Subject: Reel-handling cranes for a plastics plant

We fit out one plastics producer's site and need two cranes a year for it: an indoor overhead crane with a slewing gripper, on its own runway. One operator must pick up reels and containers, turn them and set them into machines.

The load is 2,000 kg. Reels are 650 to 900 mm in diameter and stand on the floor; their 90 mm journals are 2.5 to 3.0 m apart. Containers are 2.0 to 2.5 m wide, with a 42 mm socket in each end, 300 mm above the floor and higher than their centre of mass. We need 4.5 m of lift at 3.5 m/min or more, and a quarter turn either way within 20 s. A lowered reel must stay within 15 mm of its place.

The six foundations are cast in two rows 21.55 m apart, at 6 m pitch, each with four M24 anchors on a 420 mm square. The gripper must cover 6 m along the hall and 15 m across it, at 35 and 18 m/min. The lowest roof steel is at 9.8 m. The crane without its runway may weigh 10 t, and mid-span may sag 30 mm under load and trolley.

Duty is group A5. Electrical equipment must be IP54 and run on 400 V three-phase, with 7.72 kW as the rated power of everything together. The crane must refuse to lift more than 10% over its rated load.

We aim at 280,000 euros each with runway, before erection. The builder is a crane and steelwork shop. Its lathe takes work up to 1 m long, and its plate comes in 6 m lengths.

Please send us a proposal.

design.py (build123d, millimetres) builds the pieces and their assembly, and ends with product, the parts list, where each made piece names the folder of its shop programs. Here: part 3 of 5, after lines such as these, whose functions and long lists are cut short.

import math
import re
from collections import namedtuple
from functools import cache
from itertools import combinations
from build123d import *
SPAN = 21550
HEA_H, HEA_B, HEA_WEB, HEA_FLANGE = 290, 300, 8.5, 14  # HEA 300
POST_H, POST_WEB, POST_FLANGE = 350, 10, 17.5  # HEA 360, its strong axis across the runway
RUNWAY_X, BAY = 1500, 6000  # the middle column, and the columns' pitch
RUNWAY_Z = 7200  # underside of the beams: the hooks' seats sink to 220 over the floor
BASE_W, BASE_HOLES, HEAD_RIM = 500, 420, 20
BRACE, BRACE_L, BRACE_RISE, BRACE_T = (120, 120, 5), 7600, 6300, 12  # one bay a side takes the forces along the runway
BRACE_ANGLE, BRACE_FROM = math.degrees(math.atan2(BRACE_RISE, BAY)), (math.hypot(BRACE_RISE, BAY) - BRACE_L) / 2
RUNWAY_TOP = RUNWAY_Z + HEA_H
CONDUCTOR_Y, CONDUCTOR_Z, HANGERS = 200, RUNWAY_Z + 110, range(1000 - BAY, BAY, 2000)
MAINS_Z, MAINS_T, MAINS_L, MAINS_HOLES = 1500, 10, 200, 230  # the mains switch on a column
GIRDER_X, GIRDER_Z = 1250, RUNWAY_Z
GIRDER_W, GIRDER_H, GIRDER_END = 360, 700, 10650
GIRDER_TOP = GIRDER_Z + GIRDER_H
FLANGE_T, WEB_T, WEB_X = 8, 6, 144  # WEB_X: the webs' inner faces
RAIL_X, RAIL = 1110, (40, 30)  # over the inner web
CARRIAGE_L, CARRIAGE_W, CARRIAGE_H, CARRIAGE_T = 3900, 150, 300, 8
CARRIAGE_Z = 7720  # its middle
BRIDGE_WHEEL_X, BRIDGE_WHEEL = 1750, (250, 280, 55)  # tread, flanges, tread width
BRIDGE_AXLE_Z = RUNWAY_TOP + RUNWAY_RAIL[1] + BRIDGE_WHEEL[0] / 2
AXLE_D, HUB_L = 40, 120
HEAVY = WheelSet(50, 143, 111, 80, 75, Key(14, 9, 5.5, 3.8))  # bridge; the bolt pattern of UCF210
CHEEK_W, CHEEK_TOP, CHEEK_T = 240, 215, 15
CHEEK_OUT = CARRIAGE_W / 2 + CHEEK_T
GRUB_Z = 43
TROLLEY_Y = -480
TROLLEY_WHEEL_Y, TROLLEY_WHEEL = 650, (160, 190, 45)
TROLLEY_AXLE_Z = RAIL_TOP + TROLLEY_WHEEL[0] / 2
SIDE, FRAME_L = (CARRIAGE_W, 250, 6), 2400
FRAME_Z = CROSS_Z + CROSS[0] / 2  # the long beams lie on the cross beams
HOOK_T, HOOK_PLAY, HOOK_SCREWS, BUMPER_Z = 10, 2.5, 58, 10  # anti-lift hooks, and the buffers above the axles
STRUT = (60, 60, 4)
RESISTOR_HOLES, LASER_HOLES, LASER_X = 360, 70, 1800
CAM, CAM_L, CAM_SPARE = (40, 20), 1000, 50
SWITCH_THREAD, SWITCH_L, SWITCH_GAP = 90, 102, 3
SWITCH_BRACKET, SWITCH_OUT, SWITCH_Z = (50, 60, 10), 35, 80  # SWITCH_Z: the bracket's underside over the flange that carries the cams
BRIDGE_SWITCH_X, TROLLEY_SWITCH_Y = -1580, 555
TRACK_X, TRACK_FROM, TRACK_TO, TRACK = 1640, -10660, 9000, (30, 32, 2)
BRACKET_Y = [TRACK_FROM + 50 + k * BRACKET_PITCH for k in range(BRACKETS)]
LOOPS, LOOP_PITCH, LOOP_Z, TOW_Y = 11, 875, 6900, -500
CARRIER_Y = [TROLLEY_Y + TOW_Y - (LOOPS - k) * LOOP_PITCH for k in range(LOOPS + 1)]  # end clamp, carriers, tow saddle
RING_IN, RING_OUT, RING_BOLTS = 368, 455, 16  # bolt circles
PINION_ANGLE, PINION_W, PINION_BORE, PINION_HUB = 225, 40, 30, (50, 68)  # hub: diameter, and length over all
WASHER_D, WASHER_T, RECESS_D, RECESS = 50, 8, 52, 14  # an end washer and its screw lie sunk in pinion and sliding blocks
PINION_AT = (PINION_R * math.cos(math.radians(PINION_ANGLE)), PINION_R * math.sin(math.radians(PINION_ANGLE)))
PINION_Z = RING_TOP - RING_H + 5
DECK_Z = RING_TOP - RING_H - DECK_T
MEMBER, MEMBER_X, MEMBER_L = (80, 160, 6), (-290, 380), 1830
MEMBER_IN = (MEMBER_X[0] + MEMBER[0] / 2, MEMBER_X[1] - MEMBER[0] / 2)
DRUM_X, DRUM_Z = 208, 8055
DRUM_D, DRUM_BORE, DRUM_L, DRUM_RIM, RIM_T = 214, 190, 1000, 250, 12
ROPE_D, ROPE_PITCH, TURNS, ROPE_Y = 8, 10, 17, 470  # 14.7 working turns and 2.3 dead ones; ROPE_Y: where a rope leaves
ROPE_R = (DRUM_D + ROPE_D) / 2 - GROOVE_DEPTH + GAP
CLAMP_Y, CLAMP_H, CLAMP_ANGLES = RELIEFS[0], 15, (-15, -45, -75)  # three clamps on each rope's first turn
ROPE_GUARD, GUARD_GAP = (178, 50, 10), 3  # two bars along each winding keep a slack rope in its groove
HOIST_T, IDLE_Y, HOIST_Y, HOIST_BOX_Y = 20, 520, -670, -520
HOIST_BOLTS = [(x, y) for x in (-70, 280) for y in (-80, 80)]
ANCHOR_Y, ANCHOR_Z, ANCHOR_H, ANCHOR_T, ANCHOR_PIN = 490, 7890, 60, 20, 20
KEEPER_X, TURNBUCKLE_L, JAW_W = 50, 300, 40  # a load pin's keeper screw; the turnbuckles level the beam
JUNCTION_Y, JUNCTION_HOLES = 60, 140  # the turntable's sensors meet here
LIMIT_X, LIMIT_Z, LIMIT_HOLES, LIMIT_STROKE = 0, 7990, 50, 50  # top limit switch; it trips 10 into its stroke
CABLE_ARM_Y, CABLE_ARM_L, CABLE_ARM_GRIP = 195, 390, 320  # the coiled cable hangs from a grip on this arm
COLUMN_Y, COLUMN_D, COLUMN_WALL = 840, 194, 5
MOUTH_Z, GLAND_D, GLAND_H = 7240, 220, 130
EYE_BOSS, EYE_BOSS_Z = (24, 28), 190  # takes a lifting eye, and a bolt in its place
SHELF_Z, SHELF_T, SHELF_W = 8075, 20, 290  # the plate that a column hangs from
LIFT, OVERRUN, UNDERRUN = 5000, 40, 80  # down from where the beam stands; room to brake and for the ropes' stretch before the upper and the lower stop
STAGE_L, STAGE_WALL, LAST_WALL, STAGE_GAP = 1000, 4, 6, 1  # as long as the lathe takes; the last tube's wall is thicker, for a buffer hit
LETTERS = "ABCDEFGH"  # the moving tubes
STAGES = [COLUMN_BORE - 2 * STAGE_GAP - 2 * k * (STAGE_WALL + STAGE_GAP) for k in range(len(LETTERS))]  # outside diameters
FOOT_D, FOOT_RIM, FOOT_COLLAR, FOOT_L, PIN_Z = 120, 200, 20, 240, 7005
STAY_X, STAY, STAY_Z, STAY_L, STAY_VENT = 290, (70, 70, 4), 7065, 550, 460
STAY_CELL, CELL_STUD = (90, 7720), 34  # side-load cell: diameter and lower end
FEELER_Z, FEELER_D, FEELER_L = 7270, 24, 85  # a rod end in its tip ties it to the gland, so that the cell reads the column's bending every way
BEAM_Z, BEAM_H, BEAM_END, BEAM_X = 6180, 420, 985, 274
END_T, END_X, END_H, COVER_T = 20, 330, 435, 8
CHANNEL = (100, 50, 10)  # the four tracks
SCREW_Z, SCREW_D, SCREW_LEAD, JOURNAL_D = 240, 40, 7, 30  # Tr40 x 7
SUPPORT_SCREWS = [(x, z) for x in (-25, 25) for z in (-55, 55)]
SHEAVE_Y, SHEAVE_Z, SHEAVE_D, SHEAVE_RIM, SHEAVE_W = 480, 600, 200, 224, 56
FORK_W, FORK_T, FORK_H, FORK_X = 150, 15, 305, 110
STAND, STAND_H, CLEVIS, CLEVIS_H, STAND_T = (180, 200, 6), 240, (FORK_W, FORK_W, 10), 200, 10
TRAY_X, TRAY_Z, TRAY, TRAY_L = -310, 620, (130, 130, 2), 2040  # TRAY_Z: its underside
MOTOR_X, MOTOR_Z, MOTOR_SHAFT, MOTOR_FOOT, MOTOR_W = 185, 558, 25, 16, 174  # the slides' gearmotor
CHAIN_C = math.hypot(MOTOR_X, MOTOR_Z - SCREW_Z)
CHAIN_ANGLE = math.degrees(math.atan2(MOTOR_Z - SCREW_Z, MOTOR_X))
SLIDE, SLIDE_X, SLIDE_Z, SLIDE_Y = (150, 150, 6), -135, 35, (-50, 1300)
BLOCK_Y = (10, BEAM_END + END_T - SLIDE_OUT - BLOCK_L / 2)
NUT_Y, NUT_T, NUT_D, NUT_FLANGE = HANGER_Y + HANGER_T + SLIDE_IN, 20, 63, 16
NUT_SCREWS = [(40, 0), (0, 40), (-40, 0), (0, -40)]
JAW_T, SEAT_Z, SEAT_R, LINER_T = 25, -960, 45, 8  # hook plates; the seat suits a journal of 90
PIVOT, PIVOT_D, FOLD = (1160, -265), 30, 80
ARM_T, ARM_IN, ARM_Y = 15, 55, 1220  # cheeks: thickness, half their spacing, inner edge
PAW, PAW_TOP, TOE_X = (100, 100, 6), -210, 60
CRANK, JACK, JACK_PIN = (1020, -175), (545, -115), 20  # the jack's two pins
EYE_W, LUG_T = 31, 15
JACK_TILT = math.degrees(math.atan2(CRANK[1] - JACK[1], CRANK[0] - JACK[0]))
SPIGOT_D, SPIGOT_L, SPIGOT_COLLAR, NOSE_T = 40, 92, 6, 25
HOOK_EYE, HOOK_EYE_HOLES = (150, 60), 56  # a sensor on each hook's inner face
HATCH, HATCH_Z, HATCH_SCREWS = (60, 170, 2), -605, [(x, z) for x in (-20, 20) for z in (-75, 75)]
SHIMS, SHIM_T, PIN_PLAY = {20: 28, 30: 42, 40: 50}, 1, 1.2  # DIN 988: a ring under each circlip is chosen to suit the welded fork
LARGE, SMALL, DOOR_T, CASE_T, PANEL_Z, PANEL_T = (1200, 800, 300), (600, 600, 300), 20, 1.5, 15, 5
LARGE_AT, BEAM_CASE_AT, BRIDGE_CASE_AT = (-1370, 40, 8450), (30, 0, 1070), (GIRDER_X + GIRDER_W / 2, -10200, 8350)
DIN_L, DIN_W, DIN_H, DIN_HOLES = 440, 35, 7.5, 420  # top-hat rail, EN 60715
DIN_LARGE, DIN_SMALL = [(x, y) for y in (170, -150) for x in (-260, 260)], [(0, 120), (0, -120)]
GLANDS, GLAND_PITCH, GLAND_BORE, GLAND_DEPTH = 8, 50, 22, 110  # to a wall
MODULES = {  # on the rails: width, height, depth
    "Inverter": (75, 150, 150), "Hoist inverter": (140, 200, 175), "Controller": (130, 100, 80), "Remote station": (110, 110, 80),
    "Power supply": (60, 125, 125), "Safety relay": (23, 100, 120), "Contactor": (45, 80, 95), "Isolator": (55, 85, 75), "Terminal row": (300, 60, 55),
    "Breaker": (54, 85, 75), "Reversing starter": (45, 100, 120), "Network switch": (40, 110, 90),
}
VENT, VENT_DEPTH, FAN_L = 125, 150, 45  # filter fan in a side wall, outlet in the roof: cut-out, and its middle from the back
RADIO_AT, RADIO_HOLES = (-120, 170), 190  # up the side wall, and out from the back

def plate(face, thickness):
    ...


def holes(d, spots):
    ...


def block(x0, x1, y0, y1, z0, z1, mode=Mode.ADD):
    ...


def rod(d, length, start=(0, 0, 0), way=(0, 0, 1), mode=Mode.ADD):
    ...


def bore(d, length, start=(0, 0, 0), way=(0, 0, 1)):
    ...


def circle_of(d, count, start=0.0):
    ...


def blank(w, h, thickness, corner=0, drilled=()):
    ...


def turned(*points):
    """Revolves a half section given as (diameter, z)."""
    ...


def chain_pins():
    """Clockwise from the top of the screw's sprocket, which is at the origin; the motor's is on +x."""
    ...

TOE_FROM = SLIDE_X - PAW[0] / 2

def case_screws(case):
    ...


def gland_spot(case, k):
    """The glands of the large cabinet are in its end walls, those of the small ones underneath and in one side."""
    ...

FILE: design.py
def make_outlet_filter():
    """A slotted grille that snaps into the cut-out."""
    v = VENT / 2
    with BuildPart() as grille:
        add(blank(VENT + 24, VENT + 24, 6, 5))
        block(-v, v, -v, v, -10, 0)
        block(-v - 0.6, v + 0.6, -20, 20, -CASE_T - 3, -CASE_T)
        block(3 - v, v - 3, 3 - v, v - 3, -10, 3, Mode.SUBTRACT)
        with GridLocations(0, 14, 1, 8):
            Box(VENT - 12, 9, 14, mode=Mode.SUBTRACT)
    return grille.part


def make_filter_fan():
    with BuildPart() as fan:
        add(make_outlet_filter())
        with BuildSketch(Plane.XY.offset(-FAN_L)):
            Rectangle(VENT - 2, VENT - 2)
            holes(VENT - 10, [(0, 0)])
            Circle(22)
            with PolarLocations(40, 5):
                Rectangle(40, 10)
        extrude(amount=FAN_L - 10)
    return fan.part


def panel(case, rails):
    return blank(case[0] - 60, case[1] - 60, PANEL_T, 5, [(11, case_screws(case)), (5, [(x + s * DIN_HOLES / 2, y) for x, y in rails for s in (-1, 1)])])


def make_large_panel():
    return panel(LARGE, DIN_LARGE)


def make_small_panel():
    return panel(SMALL, DIN_SMALL)


def make_din_rail():
    with BuildPart() as rail:
        block(-DIN_L / 2, DIN_L / 2, -13.5, 13.5, 0, DIN_H)
        block(-DIN_L / 2, DIN_L / 2, -DIN_W / 2, DIN_W / 2, DIN_H - 1, DIN_H)
        block(-DIN_L / 2, DIN_L / 2, -12.5, 12.5, 1, DIN_H, Mode.SUBTRACT)
        for s in (-1, 1):
            bore(5.5, 1, (s * DIN_HOLES / 2, 0, 0))
    return rail.part


def module(name):
    """A housing that clips over the rail's flanges, stepped for its terminals above and below."""
    w, h, depth = MODULES[name]
    with BuildPart() as piece:
        block(-w / 2, w / 2, -h / 2, h / 2, DIN_H - 3, 0.7 * depth)
        block(-w / 2, w / 2, 15 - h / 2, h / 2 - 15, DIN_H, depth)
        block(-w / 2, w / 2, -DIN_W / 2, DIN_W / 2, DIN_H - 1, DIN_H, Mode.SUBTRACT)
        block(-w / 2, w / 2, 0.6 - DIN_W / 2, DIN_W / 2 - 0.6, 0, DIN_H, Mode.SUBTRACT)
    return piece.part


def make_inverter():
    return module("Inverter")


def make_hoist_inverter():
    return module("Hoist inverter")


def make_controller():
    return module("Controller")


def make_remote_station():
    return module("Remote station")


def make_power_supply():
    return module("Power supply")


def make_safety_relay():
    return module("Safety relay")


def make_contactor():
    return module("Contactor")


def make_isolator():
    return module("Isolator")


def make_breaker():
    return module("Breaker")


def make_reversing_starter():
    return module("Reversing starter")


def make_network_switch():
    return module("Network switch")


def make_terminal_row():
    return module("Terminal row")


def screwed_box(w, length, height, pitch):
    """A housing on a foot with two holes along y."""
    with BuildPart() as piece:
        add(blank(w, pitch + 16, 3, 4, [(6.6, [(0, s * pitch / 2) for s in (-1, 1)])]))
        with BuildSketch():
            RectangleRounded(w, length, 8)
        extrude(amount=height)
    return piece.part


def make_radio_receiver():
    with BuildPart() as piece:
        add(screwed_box(130, 165, 70, RADIO_HOLES))
        rod(10, 160, (40, 80, 40), (0, 1, 0))  # aerial
    return piece.part


def make_junction_box():
    return screwed_box(70, 120, 40, JUNCTION_HOLES)


def make_braking_resistor():
    return screwed_box(90, 330, 90, RESISTOR_HOLES)


def make_distance_sensor():
    with BuildPart() as piece:
        add(screwed_box(100, 50, 70, LASER_HOLES))
        bore(34, 3, (50, 0, 42), (-1, 0, 0))  # its window
    return piece.part


def make_signal_lamp():
    return turned((0, -8), (6, -8), (6, 0), (70, 0), (70, 45), (50, 65), (0, 70))


def make_proximity_switch():
    return turned((0, 0), (12, 0), (12, SWITCH_THREAD), (10, SWITCH_THREAD), (10, SWITCH_L), (0, SWITCH_L))


# ---------------------------------------------------------------- screws; z from the face that bears
# All are set with threadlocker; their washers are not drawn
def hex_bolt(d, length):
    flats, head = {8: (13, 5.3), 10: (16, 6.4), 12: (18, 7.5), 14: (21, 8.8), 16: (24, 10), 20: (30, 12.5)}[d]
    with BuildPart() as bolt:
        with BuildSketch():
            RegularPolygon(flats / 2, 6, major_radius=False)
        extrude(amount=head)
        rod(d, length, way=(0, 0, -1))
    return bolt.part


def socket_screw(d, length, head, key):
    with BuildPart() as screw:
        add(turned((0, -length), (d, -length), *head, (0, head[-1][1])))
        with BuildSketch(Plane.XY.offset(head[-1][1])):
            RegularPolygon(key / 2, 6, major_radius=False)
        extrude(amount=-0.4 * d, mode=Mode.SUBTRACT)
    return screw.part


def button_screw(d, length):
    across = {5: 9.5, 6: 10.5}[d]
    return socket_screw(d, length, [(d, 0), (across, 0), (across, 0.1 * d), (0.8 * across, 0.38 * d), (0.85 * d, 0.55 * d)], d - 2)


def make_bolt_m8x16():
    return hex_bolt(8, 16)


def make_bolt_m8x20():
    return hex_bolt(8, 20)


def make_bolt_m8x25():
    return hex_bolt(8, 25)


def make_bolt_m8x30():
    return hex_bolt(8, 30)


def make_bolt_m8x35():
    return hex_bolt(8, 35)


def make_bolt_m10x25():
    return hex_bolt(10, 25)


def make_bolt_m10x35():
    return hex_bolt(10, 35)


def make_bolt_m12x25():
    return hex_bolt(12, 25)


def make_bolt_m12x30():
    return hex_bolt(12, 30)


def make_bolt_m12x35():
    return hex_bolt(12, 35)


def make_bolt_m12x65():
    return hex_bolt(12, 65)


def make_bolt_m14x30():
    return hex_bolt(14, 30)


def make_bolt_m14x130():
    return hex_bolt(14, 130)


def make_bolt_m16x40():
    return hex_bolt(16, 40)


def make_bolt_m16x45():
    return hex_bolt(16, 45)


def make_bolt_m20x45():
    return hex_bolt(20, 45)


def make_bolt_m20x65():
    return hex_bolt(20, 65)


def make_screw_m5x8():
    return button_screw(5, 8)


def make_screw_m6x10():
    return button_screw(6, 10)


def make_screw_m6x12():
    return button_screw(6, 12)


def make_screw_m8x20():
    return socket_screw(8, 20, [(8, -4.96), (17.9, 0)], 5)


def make_screw_m30x70():
    return socket_screw(30, 70, [(30, 0), (45, 0), (45, 30)], 22)


def hex_nut(d, flats, height):
    with BuildSketch() as face:
        RegularPolygon(flats / 2, 6, major_radius=False)
        holes(d, [(0, 0)])
    return plate(face, height)


def make_lock_nut():
    return hex_nut(12, 18, 10.8)


def make_nut_m20():
    return hex_nut(20, 30, 18)


def make_set_screw():
    return socket_screw(6, 16, [(6, 0)], 3)


def make_grub_screw():
    return socket_screw(8, 8, [(8, 0)], 4)


# ---------------------------------------------------------------- where the sub-assemblies stand
X, Y, Z = Vector(1, 0, 0), Vector(0, 1, 0), Vector(0, 0, 1)
BOTH = (1, -1)
HALF_TURN = {1: Pos(), -1: Rot(0, 0, 180)}


def at(x=0, y=0, z=0, way=Z, across=X):
    """A place whose z points along way, and whose x along across."""
    return Plane((x, y, z), x_dir=across, z_dir=way).location


def upright(x, y, z, way):
    """A place whose z points along the level direction way, and whose y points up."""
    return at(x, y, z, way, Z.cross(way))


TROLLEY = Pos(0, TROLLEY_Y, 0)
BEAM = TROLLEY * Pos(0, 0, BEAM_Z)
CHAIN = upright(0, 0, SCREW_Z, -Y) * Rot(0, 0, CHAIN_ANGLE)
SIDES = {"left": 1, "right": -1}
FRAMES = {  # name: place, and the body that its fixed pieces belong to
    "bridge": (Pos(), "bridge"),
    "trolley": (TROLLEY, "trolley"),
    "turntable": (TROLLEY, "turntable"),
    "hoist": (TROLLEY * upright(DRUM_X, 0, DRUM_Z, Y), "turntable"),
    "drum": (TROLLEY * upright(DRUM_X, 0, DRUM_Z, Y), "drum"),
    "beam": (BEAM, "beam"),
    "bridge cabinet": (upright(*BRIDGE_CASE_AT, X), "bridge"),
    "trolley cabinet": (TROLLEY * upright(*LARGE_AT, -X), "trolley"),
    "beam cabinet": (BEAM * upright(*BEAM_CASE_AT, X), "beam"),
    "far girder": (Pos(GIRDER_X, 0, GIRDER_Z), "bridge"),
    "near girder": (Pos(-GIRDER_X, 0, GIRDER_Z) * HALF_TURN[-1], "bridge"),
    **{f"carrier {k}": (Pos(TRACK_X, CARRIER_Y[k], GIRDER_TOP), f"carrier {k}") for k in range(1, LOOPS)},
}
for side, s in SIDES.items():
    girder = "far" if s > 0 else "near"
    FRAMES |= {
        f"{side} runway": (Pos(RUNWAY_X, s * SPAN / 2, 0) * HALF_TURN[s], "runway"),
        f"{side} carriage": (Pos(0, s * SPAN / 2, CARRIAGE_Z) * HALF_TURN[s], "bridge"),
        f"{side} bridge drive": (upright(-BRIDGE_WHEEL_X, s * SPAN / 2, BRIDGE_AXLE_Z, -s * Y), "bridge"),
        f"{side} bridge idler": (upright(BRIDGE_WHEEL_X, s * SPAN / 2, BRIDGE_AXLE_Z, -s * Y), "bridge"),
        f"{girder} trolley drive": (TROLLEY * upright(s * RAIL_X, -TROLLEY_WHEEL_Y, TROLLEY_AXLE_Z, s * X), "trolley"),
        f"{girder} trolley idler": (TROLLEY * upright(s * RAIL_X, TROLLEY_WHEEL_Y, TROLLEY_AXLE_Z, s * X), "trolley"),
        f"{side} column": (TROLLEY * Pos(0, s * COLUMN_Y, MOUTH_Z) * HALF_TURN[s], "turntable"),
        f"{side} anchor": (TROLLEY * upright(-SHEAVE_D / 2, s * (ANCHOR_Y + ANCHOR_T / 2), ANCHOR_Z, s * Y), f"{side} anchor"),
        f"{side} end": (BEAM * HALF_TURN[s], "beam"),
        f"{side} sheave": (BEAM * HALF_TURN[s] * upright(0, SHEAVE_Y, SHEAVE_Z, Y), "beam"),
        **{f"{side} {part}": (BEAM * HALF_TURN[s], f"{side} {part}") for part in ("slide", "paw")},
        f"{side} hook": (BEAM * upright(0, s * (SLIDE_Y[1] + JAW_T / 2) + JAW_T / 2, SEAT_Z, -Y), f"{side} slide"),
        f"{side} jack": (BEAM * HALF_TURN[s] * Pos(SLIDE_X, *JACK) * Rot(JACK_TILT, 0, 0), f"{side} jack"),
    }


def frames(ending):
    return [name for name in FRAMES if name.endswith(ending)]


RUNWAYS, GIRDERS, CARRIAGES, COLUMNS, ENDS, SHEAVES, SLIDES, PAWS, HOOKS, JACKS, CABINETS, DRIVEN, IDLERS, ANCHORS = map(frames, "runway girder carriage column end sheave slide paw hook jack cabinet drive idler anchor".split())
WHEELS, CARRIERS, SMALL_CASES = DRIVEN + IDLERS, [name for name in FRAMES if name.startswith("carrier")], ["bridge cabinet", "beam cabinet"]
BRIDGE_WHEELS, TROLLEY_WHEELS = ([name for name in WHEELS if kind in name] for kind in ("bridge", "trolley"))
TREADS = {"right": "Bridge wheel", "left": "Wide bridge wheel", "far": "Trolley wheel", "near": "Wide trolley wheel"}
WHEELS_ON = {rail: [name for name in WHEELS if name.startswith(rail)] for rail in TREADS}
Copy = namedtuple("Copy", "name piece frame body shape")
COPIES = []


@cache
def shape_of(make):
    return make()


def fit(make, where, *places, body=None):
    """Copies of one piece at these places in each of these frames; {} in body stands for the frame's name."""
    piece = re.sub(r"\b(m(?=\d)|[a-h]$|din\b)", lambda m: m[0].upper(), make.__name__[5:].replace("_", " "))
    piece, shapes = piece[0].upper() + piece[1:], []
    for frame in [where] if isinstance(where, str) else where:
        for place in places or [Pos()]:
            shapes.append(FRAMES[frame][0] * place * shape_of(make))
            COPIES.append(Copy(f"{piece}-{sum(c.piece == piece for c in COPIES) + 1}", piece, frame, body.format(frame) if body else FRAMES[frame][1], shapes[-1]))
    return shapes


def shimmed(place, grip):
    """Where the shim ring of a pin sits."""
    return place * Pos(0, 0, grip + 0.1)


def clipped(place, grip):
    """Where the circlip of a pin sits."""
    return place * Pos(0, 0, grip + PIN_PLAY + 0.05)


def meshed(pin, centre):
    """Turns a sprocket so that a tooth gap lies under this pin of the chain."""
    return CHAIN * Pos(centre, 0, 0) * Rot(0, 0, math.degrees(math.atan2(pin.Y, pin.X - centre)))


FACES = (Pos(), Rot(0, 180, 0))  # the two sides of a wheel set
HOUSINGS = [face * Pos(0, 0, CHEEK_OUT) for face in FACES]
FLANGE_Z = (0, GIRDER_H - FLANGE_T)
CORNERS = [(sx, sy) for sx in BOTH for sy in BOTH]
BUMPER_Y, BUMPER_AT = TROLLEY_WHEEL_Y + CHEEK_W / 2, TROLLEY_AXLE_Z + BUMPER_Z
SIDE_Z, MEMBER_Z = FRAME_Z + SIDE[1] / 2, DECK_Z - MEMBER[1] / 2
STALK_X = CARRIAGE_L / 2 + CARRIAGE_T
PINION = Pos(*PINION_AT, PINION_Z) * Rot(0, 0, PINION_ANGLE)

RING_SPOTS = lambda d: circle_of(d, RING_BOLTS, 180 / RING_BOLTS)
POSTS = [k * BAY for k in (-1, 0, 1)]
SPANS = [HALF_TURN[s] * upright(0, 0, RUNWAY_Z + HEA_H / 2, X) for s in BOTH]
NODES = [upright(-BAY / 2, 0, RUNWAY_Z / 2, Y) * HALF_TURN[-s] * Pos(-BAY / 2, -BRACE_RISE / 2) for s in BOTH]  # where the brace meets its columns
BRACE_ENDS = [node * Rot(0, 0, BRACE_ANGLE) for node in NODES]
BRIDGE_SWITCH = Pos(-BRIDGE_SWITCH_X, -CARRIAGE_W / 2 - SWITCH_OUT, RUNWAY_TOP - CARRIAGE_Z) * HALF_TURN[-1]  # on the right carriage
TROLLEY_SWITCH = at(RAIL_X + CHEEK_OUT + SWITCH_OUT, TROLLEY_SWITCH_Y, GIRDER_TOP, Z, -Y)
SWITCHES = {"right carriage": BRIDGE_SWITCH, "trolley": TROLLEY_SWITCH}
cams = lambda switch, run: [switch + s * (run + CAM_SPARE - CAM_L / 2) - CAM_L / 2 for s in BOTH]  # where they begin
GUARD_R, GUARD_MIDDLE = ROPE_R + ROPE_D / 2 + GUARD_GAP, ANCHOR_Y - ROPE_GUARD[0] / 2
GUARD_OUT = MEMBER_IN[1] - ROPE_GUARD[1] - DRUM_X
UPPER_GUARDS = [at(DRUM_X + GUARD_OUT, s * GUARD_MIDDLE, DRUM_Z + math.sqrt(GUARD_R ** 2 - GUARD_OUT ** 2), Z, -Y) for s in BOTH]
LOWER_GUARDS = [at(DRUM_X - ROPE_GUARD[2] / 2, s * GUARD_MIDDLE, DRUM_Z - GUARD_R, X, -Y) for s in BOTH]
CABLE_ARM = upright(MEMBER_X[0] - MEMBER[0] / 2 - STRUT[0], CABLE_ARM_Y, DECK_Z - MEMBER[1] - STRUT[1] / 2, X)
ARM_GRIP = CABLE_ARM * at(-STRUT[0] / 2, 0, CABLE_ARM_GRIP, -X, Y)
LOAD_PINS = [TROLLEY.inverse() * FRAMES[f][0] * Pos(0, 0, -JAW_W / 2) for f in ANCHORS]
SOCKET_PIN = Pos(0, -TURNBUCKLE_L, -JAW_W / 2)
CLAMPS = [Rot(0, 0, angle) * at(DRUM_D / 2, 0, s * CLAMP_Y, X, s * Y) for s in BOTH for angle in CLAMP_ANGLES]
FOOT_PIN, SHEAVE_PIN = upright(0, FORK_W / 2, PIN_Z - MOUTH_Z, -Y), at(0, 0, FORK_W / 2, -Z)
CROSSED = Rot(0, 0, -90)  # the left foot's pin lies across the beam and keeps it from rolling; the right foot floats along its pin
LOWERED = Pos(0, 0, -OVERRUN)
BOSSES = {f: HALF_TURN[s] * upright(-COLUMN_D / 2, 0, EYE_BOSS_Z, -X) for f, s in zip(COLUMNS, BOTH)}
TUBES = [None, *["{} stage " + letter for letter in LETTERS[:-1]], "beam"]  # the body of each tube, from the outer one in
FEELERS = [upright(STAY_X - STAY[0] / 2, s * COLUMN_Y, FEELER_Z, -X) for s in BOTH]
BLOCKS = [upright(SLIDE_X + s * SLIDE[0] / 2, y, CHANNEL[0] / 2, s * X) for y in BLOCK_Y for s in BOTH]
PIVOT_PIN = upright(SLIDE_X - ARM_IN - ARM_T, *PIVOT, X)
REAR_PIN, ROD_PIN = (upright(SLIDE_X - EYE_W / 2 - LUG_T, *spot, X) for spot in (JACK, CRANK))
LUG_X = (SLIDE_X - EYE_W / 2 - LUG_T, SLIDE_X + EYE_W / 2)
SPIGOT = upright(0, PIVOT[0] - PAW[1] / 2 - NOSE_T, SEAT_Z, Y)
HOOK_EYES = {"left hook": Pos(*HOOK_EYE, JAW_T), "right hook": at(*HOOK_EYE, 0, -Z)}
HATCH_AT = upright(TOE_FROM, PIVOT[0], HATCH_Z, -X)
SCREW, MOTOR = meshed(min(chain_pins(), key=lambda p: p.X), 0), meshed(max(chain_pins(), key=lambda p: p.X), CHAIN_C)
COVER_Y = BEAM_END + END_T + COVER_T
STAND_TOP = BEAM_H + STAND_H
RAIL_FACE = PANEL_Z + PANEL_T
MAINS = upright(0, POST_H / 2 + MAINS_T, MAINS_Z, Y)
RADIO = at(LARGE[0] / 2, *RADIO_AT, X, -Z)
BRIDGE_LASERS = {f: HALF_TURN[-s] * Pos(LASER_X, 0, CARRIAGE_H / 2) for f, s in zip(CARRIAGES, BOTH)}  # both look toward -x
LASER = at(-RAIL_X, FRAME_L / 2 - 100, FRAME_Z + SIDE[1], Z, Y)
LIMIT = Pos(DRUM_X - LIMIT_X, LIMIT_Z - DRUM_Z, IDLE_Y + HOIST_T)
JUNCTION = at(MEMBER_IN[0], JUNCTION_Y, MEMBER_Z, X, -Z)
grub = lambda size: at(size.axle / 2 + 8, 0, GRUB_Z, X, Y)
keyed = lambda size, z=0: at(0, size.axle / 2 - size.key.seat, z, Y, Z)
TRAY_ARM_Z = TRAY_Z - 1.5 * STRUT[1]
mounted = lambda rail, *along: [Pos(rail[0] + x, rail[1], RAIL_FACE) for x in along]

# ---------------------------------------------------------------- what the pieces are made of, and what is bought
ORANGE, BLUE, BLACK, DARK, PALE, SILVER = (f"{colour} paint" for colour in ("#f26a1b", "#1f46a8", "black", "dark grey", "#d7dad6", "#c4c7cb"))
S355, ALLOY, BRONZE = "structural steel S355", "alloy steel 42CrMo4", "phosphor bronze"


def names(text):
    return [name.strip() for name in text.split(",")]


MADE = {name: (material, finish) for material, finish, listed in [
    (S355, DARK, "Base plate, Head plate, Runway rail, Runway stop, Switch plate, Web stiffener, Brace, Brace cap, Brace tongue, Brace gusset, Runway limit cam"),
    (S355, PALE, "Target plate"),
    (S355, ORANGE, """Middle flange, Inner flange, Top end flange, Bottom end flange, Slope plate, Long web, Short web, End web, Diaphragm,
        Girder end plate, Trolley rail, Rail stop, Festoon bracket, Small cabinet bar, Carriage side, Collector side, Carriage top,
        Carriage bottom, Carriage diaphragm, Carriage end, Joint pad, Buffer stalk, Buffer disc, Bridge bearing plate, Target post,
        Girder limit cam, Bridge switch bracket"""),
    (S355, BLUE, """Far side beam, Near side beam, Side cap, Cross beam, Cross cap, Spine post, Spine, Spine cap, Ring seat, Bumper plate,
        Trolley bearing plate, Lift off hook, Cabinet arm, Large cabinet bar, Tow arm, Tow plate, Deck, Member, Member cap, Column shelf,
        Anchor lug, Anchor bar, Gearbox plate, Idle plate, Column flange, Column collar, Beam top, Beam side, Track, Middle web, Hanger,
        Stiffener, End flange, Rib, End cover, Sheave cheek, Rope keeper, Sheave roof, Striker post, Striker, Stand, Stand cap, Clevis, Tray post, Tray arm,
        Tray rail, Strut cap, Cabinet post, Slide, Slide cap, Slide axle, Nut bracket, Left hook, Right hook, Arm cheek, Paw stop, Jack lug,
        Paw leg, Paw foot, Paw cap, Heel cap, Nose plate, Crank, Pivot boss, Seat gusset, Rope guard, Cable post, Cable arm, Tray bracket,
        Motor base, Trolley switch bracket"""),
    (S355, BLACK, "Drum shell, Drive hub, Idle hub, Column tube, Column gland, Column foot, Stay, Stay head, Stay cap, Stay feeler, Gland lug, Eye boss"),
    (S355, "blackened steel", "Stage A, Stage B, Stage C, Stage D, Stage E, Stage F, Stage G, Stage H, Stage plug"),
    (S355, "zinc steel", "Spacer, Bridge spacer, Sheave spacer, Torque sleeve, End washer"),
    ("mild steel S235", BLUE, "Tray, Chain guard, Chain case"),
    ("mild steel S235", BLACK, "Load sign, Hatch"),
    ("mild steel S235", "zinc steel", "Large panel, Small panel"),
    (ALLOY, "blackened steel", """Bridge wheel, Trolley wheel, Wide bridge wheel, Wide trolley wheel, Idle axle, Drive axle, Bridge idle axle,
        Bridge drive axle, Pinion, Sheave, Large pin, Pivot pin, Jack pin, Socket pin, Spigot"""),
    (BRONZE, BRONZE, "Sliding block, Seat liner"),
    ("rubber NBR", "black rubber", "Foot pad"),
] for name in names(listed)}


def thread(d, start, end, male=False):
    pitch = {6: 1, 8: 1.25, 10: 1.5, 12: 1.75, 16: 2, SCREW_D: SCREW_LEAD}[d]
    return {"male": male, "d": d, "pitch": pitch, "from": list(start), "to": list(end)}


def tapped(d, spots, z0, z1):
    return [thread(d, (x, y, z0), (x, y, z1)) for x, y in spots]


def stud(d, z0, z1):
    return [thread(d, (0, 0, z0), (0, 0, z1), True)]


def unit(name, **parts):
    """The fixed and the moving part of one bought unit."""
    return {piece.replace("_", " "): (name, *rest) for piece, rest in parts.items()}


STAY_TOP = STAY_Z + STAY_L + CHEEK_T - SHELF_Z
BOUGHT = {  # piece: name, finish, grams, threads
    "Runway beam": ("rolled beam HEA 300 in S355, EN 10034, sawn to 6.15 m and drilled", DARK, 543000),
    "Runway column": ("rolled beam HEA 360 in S355, EN 10034, sawn to 7.15 m", DARK, 801000),
    "Mains switch": ("lockable mains switch 400 V 32 A, IP54, with the terminals of the mains supply", "grey plastic", 1200),
    **unit("enclosed conductor line 400 V 4 x 40 A, 12 m, with its current collector on a floating arm", Conductor_line=("grey plastic", 24000), Current_collector=("grey plastic", 1900)),
    "Hanger clip": ("beam flange hanger clip for a conductor line", "zinc steel", 450),
    "Bridge buffer": ("hydraulic buffer for 7.5 t at 0.47 m/s, stroke 200, 700 long, with M16 stud", BLACK, 12000, stud(16, 0, -25)),
    "Trolley buffer": ("cellular polyurethane buffer 80 x 80 with M12 stud", "black rubber", 420, stud(12, 0, -25)),
    "Key": ("parallel key DIN6885 A 12 x 8 x 50, steel C45", "steel", 36),
    "Bridge key": ("parallel key DIN6885 A 14 x 9 x 50, steel C45", "steel", 47),
    **unit("piloted four-bolt housed spherical roller bearing, bore 50, 108 kN static", Bridge_bearing_housing=(BLUE, 3100), Bridge_bearing_ring=("steel", 560, [thread(8, (30.9, 0, GRUB_Z), (HEAVY.axle / 2, 0, GRUB_Z))])),
    **unit("piloted four-bolt housed spherical roller bearing, bore 40, 90 kN static", Bearing_housing=(BLUE, 2450), Bearing_ring=("steel", 450, [thread(8, (25.9, 0, GRUB_Z), (AXLE_D / 2, 0, GRUB_Z))])),
    **unit("shaft-mounted bevel gear motor 400 V 1.1 kW, 51 rpm, 190 N m, with brake", Bridge_gearmotor=(SILVER, 31000), Bridge_gearmotor_shaft=("steel", 1500)),
    **unit("shaft-mounted bevel gear motor 400 V 0.37 kW, 40 rpm, 80 N m, with brake", Trolley_gearmotor=(SILVER, 22000), Trolley_gearmotor_shaft=("steel", 1500)),
    **unit("flange-mounted bevel gear motor 400 V 0.25 kW, 5.8 rpm, 330 N m, with brake, absolute encoder and geared limit switch", Slew_gearmotor=(BLUE, 27000), Slew_gearmotor_shaft=("steel", 1400, tapped(8, [(0, 0)], RECESS + 1, RECESS + 21))),
    **unit("parallel-shaft hoist gear motor 400 V 3 kW, 11.7 rpm, 2200 N m, with brake, encoder and geared limit switch", Hoist_gearmotor=(BLACK, 118000, tapped(16, HOIST_BOLTS, 0, 30)), Hoist_gearmotor_shaft=("steel", 7200)),
    **unit("foot-mounted helical gear motor 400 V 0.55 kW, 188 rpm, 26 N m, with brake, encoder and geared limit switch", Slide_gearmotor=(SILVER, 19000), Slide_gearmotor_shaft=("steel", 750)),
    **unit("self-locking screw jack actuator 400 V 0.37 kW, 2.5 kN, static 20 kN, 40 mm/s, stroke 250, with end switches and rod end that can be set", Jack=(SILVER, 13500), Jack_rod=("chrome", 1700)),
    **unit("sealed four-point slewing ring bearing 414, module 5, 99 hardened teeth", Inner_race=("blackened steel", 14000), Geared_race=("blackened steel", 19000)),
    **unit("ball bearing 6208-2RS, 40 x 80 x 18", Sheave_bearing_inner=("steel", 130), Sheave_bearing_outer=("steel", 240)),
    **unit("flanged thrust bearing unit for a spindle end of 30, 25 kN", Screw_support=("blackened steel", 1700, tapped(10, SUPPORT_SCREWS, 0, 20)), Screw_support_ring=("steel", 140)),
    "Festoon track": ("festoon C-track 30 x 32 x 2, 19.66 m", "zinc steel", 30000),
    "Track clip": ("festoon track support clip for a bracket of 40", "zinc steel", 190),
    "End clamp": ("festoon end clamp for C-track 30 and flat cables, saddle 100", "yellow plastic", 350),
    "Cable carrier": ("festoon cable trolley for C-track 30 and flat cables, saddle 100, with buffers", "yellow plastic", 420),
    "Tow saddle": ("festoon towing saddle 100", "yellow plastic", 260),
    "Left rope": ("wire rope 8 mm 8x19 1960, 45 kN, right lay, 14.5 m", "zinc steel", 3900),  # a rope's lay is against its groove's hand
    "Right rope": ("wire rope 8 mm 8x19 1960, 45 kN, left lay, 14.5 m", "zinc steel", 3900),
    "Rope clamp": ("drum clamp for wire rope 8 mm", "zinc steel", 110),
    "Wedge socket": ("wedge socket for wire rope 8 mm, EN 13411-6", "blackened steel", 1500),
    "Load pin": ("load measuring pin 20 mm, 20 kN, 24 V, 4 to 20 mA, with keeper", "stainless steel", 250),
    "Turnbuckle": ("closed turnbuckle M20, jaw and eye, with lock nuts, working load 2 t", "blackened steel", 1700),
    "Rod end": ("rod end M12, male, ISO 12240-4", "zinc steel", 90, stud(12, -21, -54)),
    "Side load cell": ("two-axis side-load cell 500 N, 24 V, 4 to 20 mA, with two M12 studs", BLACK, 6500, stud(12, 0, CELL_STUD) + stud(12, STAY_TOP, STAY_TOP - 14)),
    **unit("weight-operated hoist limit switch 24 V, two contacts", Top_limit_switch=(BLUE, 400), Limit_weight=(BLUE, 1200)),
    "Proximity switch": ("inductive proximity switch M12, long barrel, range 6, 24 V", "brass", 60, stud(12, 0, SWITCH_THREAD)),
    "Hook sensor": ("photoelectric proximity sensor 24 V with two switching points, IP67", "black plastic", 40),
    "Seat sensor": ("twin photoelectric proximity sensor 24 V with side windows, IP67", BLUE, 900),
    "Distance sensor": ("laser distance sensor 24 V, 50 m, with Profinet", "grey plastic", 600),
    "Signal lamp": ("LED signal lamp 24 V 3 W, IP54, with M6 stud", "green plastic", 150, stud(6, 0, -8)),
    "Column cap": ("vented rubber tube end cap 194", "black rubber", 200),
    **{f"{end} band {letter}": (f"acetal guide ring 25 x 1.5, slit, for a {kind} of {d:g}", "black plastic", round(0.16 * d))
       for letter, d in zip(LETTERS, STAGES) for end, kind in (("Head", "piston"), ("Mouth", "rod"))},
    **{f"{end} ring {letter}": (f"flat-wire snap ring 8 x 2, spring steel, for a {kind} of {d + more:g}", "blackened steel", round(0.39 * d))
       for letter, d in zip(LETTERS, STAGES) for end, kind, more in (("Head", "shaft", 0), ("Mouth", "bore", 2 * STAGE_GAP))},
    "Large circlip": ("shaft circlip DIN 471 40 x 1.75", "blackened steel", 6),
    "Pivot circlip": ("shaft circlip DIN 471 30 x 1.5", "blackened steel", 3),
    "Small circlip": ("shaft circlip DIN 471 20 x 1.2", "blackened steel", 1.5),
    "Large shim": ("shim ring DIN 988 40 x 50 x 1", "steel", 5.5),
    "Pivot shim": ("shim ring DIN 988 30 x 42 x 1", "steel", 5.3),
    "Small shim": ("shim ring DIN 988 20 x 28 x 1", "steel", 2.4),
    "Pivot bush": ("flanged sintered bronze bush 30 x 38 x 30", BRONZE, 110),
    "Lead screw": ("trapezoidal lead screw Tr40 x 7, left and right hand, 2006 long, ends machined", "steel", 16500, stud(SCREW_D, 50, BEAM_END - 10) + stud(SCREW_D, -50, 10 - BEAM_END)),
    "Lead nut": ("bronze flange nut Tr40 x 7, one left and one right hand", BRONZE, 1700, tapped(SCREW_D, [(0, 0)], -NUT_FLANGE, 57) + tapped(8, NUT_SCREWS, 0, -NUT_FLANGE)),
    "Screw sprocket": ("sprocket 08B-1, 25 teeth, bore 40 with keyway", "blackened steel", 750, [thread(6, (0, 35, 18), (0, SCREW_D / 2, 18))]),
    "Motor sprocket": ("sprocket 08B-1, 19 teeth, bore 25 with keyway", "blackened steel", 520, [thread(6, (0, 27.5, 18), (0, MOTOR_SHAFT / 2, 18))]),
    "Chain": ("roller chain 08B-1 of 80 links, with connecting link", "blackened steel", 700),
    **unit("control enclosure 1200 x 800 x 300, IP54, with two doors and glands", Large_door=(PALE, 8000),
           Large_cabinet=(PALE, 33000, [thread(6, *[(x, RADIO_AT[0] + s * RADIO_HOLES / 2, RADIO_AT[1]) for x in (LARGE[0] / 2, LARGE[0] / 2 - 10)]) for s in BOTH])),
    **unit("control enclosure 600 x 600 x 300, IP54, with door and glands", Small_cabinet=(PALE, 14000), Small_door=(PALE, 6000)),
    "Filter fan": ("filter fan 24 V 5.5 W, 55 m3/h, IP54", "grey plastic", 700),
    "Outlet filter": ("outlet vent with filter mat, IP54", "grey plastic", 150),
    "Cable entry": ("split cable entry with strain relief for three cables", "black plastic", 160),
    "Cable grip": ("split cable clamp for a cable of 14", "black plastic", 60),
    "Top grommet": ("push-in rubber grommet 30", "black rubber", 7),
    "Slide grommet": ("push-in rubber grommet 25", "black rubber", 4),
    "Paw grommet": ("push-in rubber grommet 16", "black rubber", 2),
    "DIN rail": ("top-hat rail 35 x 7.5, EN 60715, 440 long", "zinc steel", 150),
    "Isolator": ("main switch with fuses 400 V 25 A", "grey plastic", 350),
    "Breaker": ("three-pole circuit breaker 400 V 6 A", "grey plastic", 340),
    "Reversing starter": ("reversing motor starter 400 V 2.4 A with overload relay, coil 24 V", "grey plastic", 320),
    "Contactor": ("contactor 400 V 25 A, coil 24 V", "grey plastic", 380),
    "Safety relay": ("two-channel emergency stop relay 24 V", "yellow plastic", 190),
    "Inverter": ("frequency inverter 400 V 1.5 kW 4.1 A with Profinet, encoder input, limit inputs, braking resistor, brake output and safe torque off", "dark grey plastic", 1400),
    "Hoist inverter": ("frequency inverter 400 V 4 kW 10 A with Profinet, encoder input, chopper, brake output and safe torque off", "dark grey plastic", 3100),
    "Controller": ("programmable controller 24 V with Profinet, 14 inputs, 10 outputs, 8 analogue inputs", "dark grey plastic", 480),
    "Network switch": ("Profinet network hub 24 V, 8 ports", "dark grey plastic", 260),
    "Remote station": ("Profinet remote station 24 V, 16 inputs, 8 outputs", "dark grey plastic", 350),
    "Power supply": ("power supply 400 V to 24 V 10 A, 240 W", "grey plastic", 1000),
    "Terminal row": ("row of 48 rail terminals 4 mm2 with earth terminals", "grey plastic", 520),
    "Junction box": ("sensor junction box 24 V, 6 ports, IP67", "dark grey plastic", 300),
    "Radio receiver": ("crane radio receiver 24 V, IP54, with Profinet, two stop relays and a built-in horn, sold with its hand transmitter", "yellow plastic", 1100),
    "Braking resistor": ("braking resistor 100 ohm 1.5 kW in a guard", "zinc steel", 3600),
}
SCREWS = {"Screw M5x8": "ISO7380 M5x8", "Screw M6x10": "ISO7380 M6x10", "Screw M6x12": "ISO7380 M6x12", "Screw M8x20": "ISO10642 M8x20", "Screw M30x70": "ISO4762 M30x70", "Lock nut": "ISO4032 M12", "Nut M20": "ISO4032 M20", "Dowel": "ISO2338 16x40", "Set screw": "ISO4026 M6x16", "Grub screw": "ISO4026 M8x8"}


def entry(piece):
    if piece in MADE:
        folder = re.sub(".* (limit cam|switch bracket)", r"\1", piece).lower().replace(" ", "_")
        return {"folder": folder, "material": MADE[piece][0], "finish": MADE[piece][1]}
    if piece not in BOUGHT:
        return {"bought": SCREWS.get(piece) or piece.replace("Bolt", "ISO4017")}
    found = dict(zip(("bought", "finish", "grams", "threads"), BOUGHT[piece]))
    if " band " in piece:
        found |= {"material": "acetal (POM)", "flexible": True}
    if "circlip" in piece or " ring " in piece:
        found |= {"material": "spring steel", "flexible": True}
    if "grommet" in piece or piece == "Column cap":
        found |= {"material": "rubber EPDM"}
    if piece.startswith("Runway"):
        found |= {"material": S355}
    return found


# ---------------------------------------------------------------- order of assembly, joins and cables
# Cables are tied to the steelwork every 300; the ties are not drawn
JOINS = []


def numbers(v, digits=3):
    return [round(c, digits) + 0.0 for c in v]


def spot(frame, *point):
    return numbers((FRAMES[frame][0] * Pos(*point)).position)


def turn(place, way):
    return numbers((place * Pos(*way)).position - place.position, 6)


def chosen(where, piece):
    return [c for c in COPIES if c.piece == piece and c.frame in ([where] if isinstance(where, str) else where)]


def one(where, piece, k=0):
    return chosen(where, piece)[k].name


@cache
def shape_and_box(name):
    shape = next(c.shape for c in COPIES if c.name == name)
    box = shape.bounding_box(optimal=False)
    return shape, tuple(box.min), tuple(box.max)


def near(a, b, gap=0.6):
    (_, low_a, high_a), (_, low_b, high_b) = shape_and_box(a), shape_and_box(b)
    return all(low_a[k] < high_b[k] + gap and low_b[k] < high_a[k] + gap for k in range(3))


def touching(a, b, gap=0.6):
    return near(a, b, gap) and shape_and_box(a)[0].distance_to(shape_and_box(b)[0]) < gap


def put(where, pieces, way=None, travel=300, only=slice(None), then=()):
    """Steps that bring these pieces in along way in their frame, or else along their own z; then: moves further out. Housing + ring: one unit."""
    steps = []
    for piece in names(pieces):
        first = len(steps)
        for parts in list(zip(*[chosen(where, part) for part in piece.split(" + ")]))[only]:
            c = parts[0]
            out = turn(c.shape.location, Z * (way or 1)) if way in (None, -1) else turn(FRAMES[c.frame][0], way)
            move = {"path": [numbers(Vector(out) * travel), *map(numbers, then)]} if then else {"from": out, "travel": travel}
            shared = [s for s in steps[first:] if move.items() <= s.items() and len(parts) == 1 and not any(near(c.name, o) for o in s["put"])]
            if shared:
                shared[0]["put"].append(c.name)
            else:
                steps.append({"put": [p.name for p in parts], **move})
    return steps


def in_place(how, where, piece):
    return [{"put": [c.name], "in_place": how} for c in chosen(where, piece)]


def group(name, steps, frame, way, travel):
    return [{"group": name, "steps": steps}, {"put": [f"@{name}"], "from": turn(FRAMES[frame][0], way), "travel": travel}]


def welded(*lists):
    """These steps make one weldment: its pieces are welded wherever they meet."""
    steps = sum(lists, [])
    JOINS.extend([a, b, "weld"] for a, b in combinations([name for s in steps for name in s["put"]], 2) if touching(a, b))
    return steps


def joined(how, piece, others):
    return [[a.name, b.name, how] for a in chosen(FRAMES, piece) for other in names(others) for b in chosen(FRAMES, other) if a.body == b.body and near(a.name, b.name)]


def runway_steps(f):
    """Columns, spans and brace are welded and painted in the shop, and bolted together on site."""
    steps = []
    for k in range(len(POSTS)):
        pick = slice(k, k + 1)
        steps += welded(put(f, "Base plate, Runway column, Head plate", Z, only=pick), put(f, "Brace gusset", -X if k else X, only=pick), put(f if k == 1 else [], "Switch plate"))
    for k, target in enumerate(RUNWAYS[::-1]):
        span = welded(put(f, "Runway beam, Runway rail, Runway stop, Runway limit cam", Z, only=slice(k, k + 1)), put(f, "Web stiffener", only=slice(4 * k, 4 * k + 4)), put(f if f == target else [], "Target plate"))
        steps += group(f"{f} span {k + 1}", span, f, Z, 600)
    brace = welded(put(f, "Brace", -1), put(f, "Brace cap, Brace tongue"))
    for k, s in enumerate(BOTH):
        steps += put(f, "Bolt M20x65", travel=80, only=slice(k, None, 2), then=[turn(FRAMES[f][0], Y * -400 * s)])
    steps += group(f"{f} brace", brace, f, -Y, 400) + put(f, "Bolt M20x45, Nut M20", travel=80) + put(f, "Mains switch, Screw M6x10", travel=150)
    return steps + (group("conductor", put([f, "right carriage"], "Conductor line + Current collector") + put(f, "Hanger clip", -Z), f, Y, 300) if f == "right runway" else [])


def wheel_steps(f):
    size, keys = f.split()[1].capitalize(), put(f, "Bridge key", travel=30) + put(f, "Key", travel=30, only=slice(1)) + put(f, "Key", travel=30, only=slice(1, 2))
    steps = put(f, TREADS[f.split()[0]], -Y, 450) + group(f"{f} axle", put(f, "Drive axle, Idle axle, Bridge drive axle, Bridge idle axle") + keys[:1], f, Z, 400)
    steps += put(f, "Spacer, Bridge spacer, Bearing housing + Bearing ring, Bridge bearing housing + Bridge bearing ring", travel=200 if f in DRIVEN else 90, then=[Z * -400]) + put(f, "Bolt M14x30, Grub screw", travel=60)
    if f in DRIVEN:
        steps += [keys[1] | {"travel": 150}] + put(f, f"Torque sleeve, {size} gearmotor + {size} gearmotor shaft", Z) + put(f, "Bolt M12x35, Bolt M14x130", travel=150)
    return steps


def carriage_steps(side):
    f, sets = f"{side} carriage", [f"{side} bridge drive", f"{side} bridge idler"]
    steps = welded(put(f, "Carriage top, Carriage side, Collector side"), put(f, "Carriage diaphragm, Carriage bottom", -Z), put(f, "Carriage end, Joint pad, Buffer stalk, Buffer disc"), put(sets, "Bridge bearing plate"), put(f, "Bridge switch bracket"))
    steps += wheel_steps(sets[0]) + wheel_steps(sets[1]) + put(f, "Bridge buffer, Distance sensor, Screw M6x10, Proximity switch, Lock nut", travel=100)
    return group(f, steps, f, Z, 600)


def girder_steps(f):
    steps = welded(
        put(f, "Middle flange", only=slice(1, 2)), put(f, "Inner flange", only=slice(2, 4)), put(f, "Top end flange"),
        put(f, "Diaphragm, Long web, Short web, End web", -Z, 750),
        put(f, "Middle flange", -Z, only=slice(1)), put(f, "Inner flange", -Z, only=slice(2)), put(f, "Bottom end flange, Slope plate", -Z, 400),
        put(f, "Girder end plate"), put(f, "Trolley rail, Rail stop, Girder limit cam, Festoon bracket, Target post, Target plate", Z),
        put("bridge cabinet" if f == "far girder" else [], "Small cabinet bar", Y))
    return group(f, steps, f, Z, 900) + put(f, "Bolt M20x45, Dowel", travel=80)


def cabinet_steps(f):
    size = "Small" if f in SMALL_CASES else "Large"
    inside = put(f, f"{size} panel, DIN rail, Screw M5x8, " + ", ".join(MODULES), travel=200)
    doors = [c.name for c in chosen(f, f"{size} door")]
    steps = [put(f, f"{size} cabinet")[0] | {"put": [one(f, f"{size} cabinet"), *doors]}]
    for step in group(f"{f} panel", inside, f, Z, 350) + put(f, "Bolt M10x35", travel=350):
        steps.append(step if "group" in step else step | {"aside": {door: numbers(Z * 900) for door in doors}})
    return steps + put(f, "Filter fan, Outlet filter, Radio receiver, Screw M6x12", travel=80)


def festoon_steps():
    steps = put("bridge", "Festoon track")
    for k, y in enumerate(BRACKET_Y):
        steps += put("bridge", "Track clip", Y, TRACK_TO - y + 100, slice(k, k + 1))
    for k in range(LOOPS - 1, 0, -1):
        steps += put(f"carrier {k}", "Cable carrier", -Y, CARRIER_Y[k] - TRACK_FROM + 100)
    return group("festoon", steps + put("bridge", "End clamp", -Y), "bridge", X, 200)


def column_steps(f):
    steps = welded(put(f, "Column tube"), put(f, "Column gland, Gland lug", -Z), put(f, "Column collar, Column flange", Z, 400), put(f, "Eye boss"))
    for letter in LETTERS:
        tube = put(f, f"Stage {letter}")
        if letter == LETTERS[-1]:
            tube = welded(tube, put(f, "Stage plug", -Z, 80))
        mouth, head = (in_place("opened", f, f"{end} ring {letter}") + in_place("opened", f, f"{end} band {letter}") for end in ("Mouth", "Head"))
        steps += mouth + group(f"{f} {letter}", tube + head, f, Z, STAGE_L + 100)
    steps += group(f"{f} foot", put(f, "Column foot, Foot pad", travel=30), f, -Z, 300) + put(f, "Screw M30x70, Column cap, Bolt M12x25", travel=350)
    return group(f, steps, f, -Z, STAGE_L + 400) + put(f, "Bolt M16x40", travel=60)


def hoist_steps():
    steps = welded(put("drum", "Drum shell, Drive hub, Idle hub")) + in_place("wound", "drum", "Left rope") + in_place("wound", "drum", "Right rope") + put("drum", "Rope clamp, Bolt M8x30", travel=60)
    steps += put(["hoist", "drum"], "Hoist gearmotor + Hoist gearmotor shaft", -Z, 700)
    bolts = put("hoist", "Bolt M16x45", travel=60, only=slice(0, 4, 2), then=[Z * -600]) + put("hoist", "Bolt M16x45", travel=60, only=slice(1, 4, 2), then=[X * -80, Z * 600])
    return group("hoist", steps, "turntable", -Z, 450) + bolts + put(["hoist", "drum"], "Bearing housing + Bearing ring", travel=80) + put(["hoist", "drum"], "Bolt M14x30, Grub screw, Top limit switch + Limit weight, Screw M6x12", travel=60)


def turntable_steps():
    f = "turntable"
    frame = welded(put(f, "Deck"), put(f, "Member, Column shelf, Anchor lug, Cable post, Cable arm", -Z), put(f, "Member cap, Strut cap"), put(f, "Rope guard", -Z, only=slice(2)), put("hoist", "Gearbox plate, Idle plate", -Y))
    frame += put(f, "Junction box, Cable grip, Screw M6x10", travel=60, then=[Z * -400]) + put(["trolley", f], "Inner race + Geared race", Z) + put(f, "Bolt M12x65", travel=100)
    steps = group(f, frame, f, -Z, 500) + put("trolley", "Bolt M12x65", travel=100, then=[(0, -120, -20), Z * -500]) + hoist_steps()
    for k in range(2):
        steps += group(f"anchor bar {k + 1}", welded(put(f, "Anchor bar", only=slice(k, k + 1)), put(f, "Rope guard", only=slice(k + 2, k + 3))), f, -Z, 300)
    steps += put(f, "Bolt M16x40", travel=60) + put(ANCHORS, "Turnbuckle", -Y) + put(f, "Load pin", -1, 80) + put(ANCHORS, "Wedge socket", -Y) + put(ANCHORS, "Socket pin", -1, 80)
    steps += put([f, *ANCHORS], "Small shim, Small circlip, Bolt M8x30", travel=40)
    steps += column_steps("left column") + column_steps("right column")
    for k in range(2):
        pick = slice(k, k + 1)
        stay = welded(put(f, "Stay, Stay head", only=pick), put(f, "Stay cap", -Z, only=pick), put(f, "Stay feeler", only=pick)) + put(f, "Bolt M8x16", travel=40, only=pick)
        stay += group(f"tie {k + 1}", put(f, "Rod end", only=pick) + put(f, "Lock nut", -1, 40, pick), f, -X, 60) + put(f, "Side load cell", Z, only=pick)
        steps += group(f"stay {k + 1}", stay, f, -Z, 1100)
    return steps + put(f, "Lock nut", travel=40, only=slice(2, 4)) + put(f, "Bolt M12x30", travel=400)


def trolley_steps():
    f = "trolley"
    steps = welded(
        put(f, "Cross beam, Cross cap"), put(f, "Far side beam, Near side beam, Spine post, Spine", Z), put(f, "Side cap, Spine cap, Cabinet arm, Tow arm"),
        put(f, "Ring seat", -Z), put(f, "Seat gusset", Z), put(TROLLEY_WHEELS, "Trolley bearing plate", travel=100), put(f, "Bumper plate, Trolley switch bracket", -Z), put("trolley cabinet", "Large cabinet bar"))
    steps += sum(map(wheel_steps, TROLLEY_WHEELS), []) + put(f, "Signal lamp, Braking resistor, Distance sensor, Cable entry, Screw M6x10", travel=120)
    steps += put(f, "Slew gearmotor + Slew gearmotor shaft", Z) + put(f, "Bolt M8x25, Proximity switch, Lock nut", travel=250) + put(f, "Pinion, End washer, Bolt M8x20", -Z)
    steps += turntable_steps() + cabinet_steps("trolley cabinet")
    on_the_rails = [s for k, (sx, _) in enumerate(CORNERS) for s in put(f, "Lift off hook", -sx * X, 250, slice(k, k + 1), [Z * 900])]
    on_the_rails += [s for k, sx in enumerate(BOTH) for s in put(f, "Bolt M12x25", None, 100, slice(4 * k, 4 * k + 4), [X * -250 * sx, Z * 900])]
    on_the_rails += put(f, "Trolley buffer", travel=100) + put(f, "Tow plate, Tow saddle", -Y) + put(f, "Bolt M8x16", travel=60)
    return group(f, steps, f, Z, 1600) + on_the_rails


def arm_steps(side):
    f, paw, hook_frame = f"{side} slide", f"{side} paw", f"{side} hook"
    frame = welded(put(f, "Slide, Slide cap, Slide axle"), put(f, "Nut bracket", Z), put(f, "Arm cheek, Jack lug", -Z), put(f, "Paw stop", -Y), put(hook_frame, f"{side.capitalize()} hook", Z * (-1 if side == "left" else 1)))
    return group(f, frame + put(f, "Sliding block, End washer, Bolt M8x20, Slide grommet", travel=80) + put(hook_frame, "Seat liner, Screw M8x20", Y, 60) + put(hook_frame, "Hook sensor, Screw M6x10", travel=40), f, Y, 1200) + put(f, "Bolt M8x35", travel=60)


def paw_steps(side):
    f, slide, jack = f"{side} paw", f"{side} slide", f"{side} jack"
    steps = welded(put(f, "Paw foot, Paw leg, Paw cap, Heel cap, Pivot boss"), put(f, "Crank", -Y))
    steps += put(f, "Pivot bush, Nose plate, Bolt M8x35", travel=60) + put(f, "Spigot", -1) + put(f, "Large shim, Large circlip, Paw grommet, Hatch, Screw M5x8, Seat sensor, Screw M6x12", travel=150)
    steps = group(f, steps, f, -Y, 300) + put(slide, "Pivot pin", -1) + put(slide, "Pivot shim, Pivot circlip", travel=40)
    return steps + put(jack, "Jack + Jack rod", -Z) + put([slide, f], "Jack pin", -1, 80) + put([slide, f], "Small shim, Small circlip", travel=40)


def gripper_steps():
    f = "beam"
    steps = welded(
        put(f, "Beam top"), put(ENDS, "Hanger, Stiffener", -Z, 450), put(ENDS, "Beam side"), put(f, "Middle web", -Z), put(ENDS, "Track", -Z),
        put(ENDS, "End flange", Y), put(ENDS, "Rib", -X, only=slice(0, 4, 2)), put(ENDS, "Rib", X, only=slice(1, 4, 2)),
        put(ENDS, "Sheave cheek, Rope keeper, Sheave roof, Stand, Stand cap, Clevis, Striker post, Striker", Z), put(f, "Chain case, Tray post, Tray arm, Tray rail", Z), put(f, "Strut cap, Tray bracket"),
        put("beam cabinet", "Cabinet post", Y))
    for sheave, s in zip(SHEAVES, BOTH):
        rings = "Sheave bearing outer + Sheave bearing inner"
        wheel_parts = put(sheave, "Sheave") + put(sheave, rings, -1, 60, slice(1)) + put(sheave, "Sheave spacer", travel=60) + put(sheave, rings, -1, 60, slice(1, 2))
        steps += group(sheave, wheel_parts, sheave, -s * X, 400) + put(sheave, "Spacer", -s * X) + put(sheave, "Large pin", -1, 170) + put(sheave, "Large shim, Large circlip", travel=30)
    screw = put(f, "Lead screw") + put(f, "Key", travel=30) + put(f, "Screw sprocket", travel=1100) + put(f, "Set screw", travel=30, only=slice(1, 2))
    steps += group("lead screw", screw, f, Y, 2100) + put(SLIDES, "Lead nut", travel=900)
    steps += put(f, "Motor base", -Y, 60, then=[Z * 300]) + put(f, "Bolt M10x25", Z) + put(f, "Slide gearmotor + Slide gearmotor shaft", Z, 8, then=[Y * -60, Z * 300])
    steps += put(f, "Bolt M8x25", travel=60) + put(f, "Motor sprocket", Y, 60) + put(f, "Set screw", travel=30, only=slice(1)) + in_place("threaded", f, "Chain")
    steps += put(f, "Chain guard, Tray, Cable grip", Z) + put(f, "Screw M6x10, Screw M6x12", travel=100) + put(ENDS, "Top grommet", travel=60)
    for side in SIDES:
        end = f"{side} end"
        steps += arm_steps(side) + put(end, "Screw support + Screw support ring, End cover", Y, 100) + put(end, "Bolt M10x25, Load sign, Screw M6x10", travel=60) + paw_steps(side)
    steps += cabinet_steps("beam cabinet")
    return group("gripper", steps, f, -Z, 1500) + put(COLUMNS, "Large pin", -1, 170) + put(COLUMNS, "Large shim, Large circlip", travel=30)


def run(bend, *route):
    """Straight runs from corner to corner, bent round each. A frame's name says where the corners after it lie."""
    corners, through = [], []
    for item in route:
        if isinstance(item, str):
            frame = item
        else:
            corners.append((FRAMES[frame][1], Vector(spot(frame, *item))))
    legs = [b[1] - a[1] for a, b in zip(corners, corners[1:])]
    for k, (body, p) in enumerate(corners):
        before, after = legs[max(k - 1, 0)], legs[min(k, len(legs) - 1)]
        angle = before.get_angle(after)
        back = min(max(bend * math.tan(math.radians(angle) / 2), 12), before.length * (0.49 if k > 1 else 0.98), after.length * (0.49 if k < len(legs) - 1 else 0.98))
        ends = ((before.normalized(), -back), (after.normalized(), back)) if angle > 0.01 else ((after.normalized(), 0),)
        through += [[body, numbers(p + way * s, 2), numbers(way, 5)] for way, s in ends]
    return through


def cable(d, *runs, finish="black rubber"):
    """Lists of corners, or of finished points; the cable hangs free from one to the next."""
    return {"d": d, "finish": finish, "through": [p for r in runs for p in (run(4 * d, *r) if isinstance(r[0], str) else r)]}


def backward(through):
    return [[body, p, numbers(-Vector(way), 5)] for body, p, way in through[::-1]]


def gland(f, k, out=90):
    """From the terminals of a cabinet out through its gland k."""
    case = SMALL if f in SMALL_CASES else LARGE
    mouth, way = map(Vector, gland_spot(case, k))
    row = (DIN_SMALL[1] if case == SMALL else DIN_LARGE[-1])[1] - MODULES["Terminal row"][1] / 2
    if case == SMALL and k >= GLANDS:
        end, y = MODULES["Terminal row"][0] / 2, DIN_SMALL[1][1] + 20 * (-1) ** k
        return [f, (end, y, 45), (end + 50, y, 45), tuple(mouth - way * 50), tuple(mouth + way * out)]
    x = 0.8 * mouth.X if case == SMALL else way.X * (130 + 30 * (k % GLANDS))
    return [f, (x, row, 45), (x, row - 40 if case == SMALL else mouth.Y, 45), tuple(mouth - way * 30), tuple(mouth + way * out)]


def module_wires(f):
    """Joins each module and the fan to the terminals and their rows to each other, and earths the doors and, by a fixing bolt, the steelwork."""
    wires, rows = [], DIN_SMALL[1:] if f in SMALL_CASES else DIN_LARGE[2:]
    for c in (c for c in COPIES if c.frame == f and c.piece in MODULES and c.piece != "Terminal row"):
        x, y, _ = (FRAMES[f][0].inverse() * c.shape.location).position
        row_x, row_y = min(rows, key=lambda row: abs(row[0] - x))
        low, top, end = y - MODULES[c.piece][1] / 2, row_y + MODULES["Terminal row"][1] / 2, row_x + 0.7 * (x - row_x)
        wires.append(cable(6, [f, (x, low, 45), (x, low - 30, 45), (end, top + 30, 45), (end, top, 45)], finish="blue plastic"))
    case, (half, depth) = SMALL if f in SMALL_CASES else LARGE, (MODULES["Terminal row"][0] / 2, RAIL_FACE + MODULES["Terminal row"][2])
    for x, y in rows:
        hinge = math.copysign(case[0] / 2 - 80, x)
        wires.append(cable(5, [f, (x, y, depth), (x, y, 200), (hinge, y - 60, 200), (hinge, y - 60, case[2] - 2)], finish="green plastic"))
    for (x, y), (next_x, _) in zip(rows, rows[1:]):
        wires.append(cable(14, [f, (x + half, y, 45), (next_x - half, y, 45)], finish="blue plastic"))
    (x, y), (bolt_x, bolt_y) = rows[-1], case_screws(case)[2]
    wires.append(cable(5, [f, (x + half, y, 45), (bolt_x, y, 45), (bolt_x, bolt_y, 45), (bolt_x, bolt_y, RAIL_FACE + 6.4)], finish="green plastic"))
    x, (row_x, row_y) = FAN_L - case[0] / 2, rows[0]
    end = row_x - half
    return wires + [cable(4, [f, (x - 10, 1 - VENT / 2, VENT_DEPTH), (x - 10, row_y, VENT_DEPTH), (end - 50, row_y, 45), (end, row_y, 45)], finish="blue plastic")]


def terminal_box(d, length):
    """Of a travel motor: from the axle to its middle, and up to its lid."""
    return 85 + 0.33 * length, 77 + d / 2


def mains_cables(d=18):
    """Out of the floor to the mains switch, and up its column to the conductor line."""
    f, face, box, x = "right runway", POST_H / 2 + d / 2 + 1, POST_H / 2 + MAINS_T + 50, 45
    low, top, out = MAINS_Z - MAINS_L / 2, MAINS_Z + MAINS_L / 2, BASE_W / 2 + d
    return [cable(d, [f, (x, out, 0), (x, out, 100), (x, face, 300), (x, face, low - 250), (x, box, low - 100), (x, box, low)]),
            cable(d, [f, (x, box, top), (x, box, top + 100), (x, face, top + 250), (x, face, RUNWAY_Z - 300), (x, CONDUCTOR_Y + d, RUNWAY_Z - 150), (x, CONDUCTOR_Y + d, CONDUCTOR_Z - 44)])]
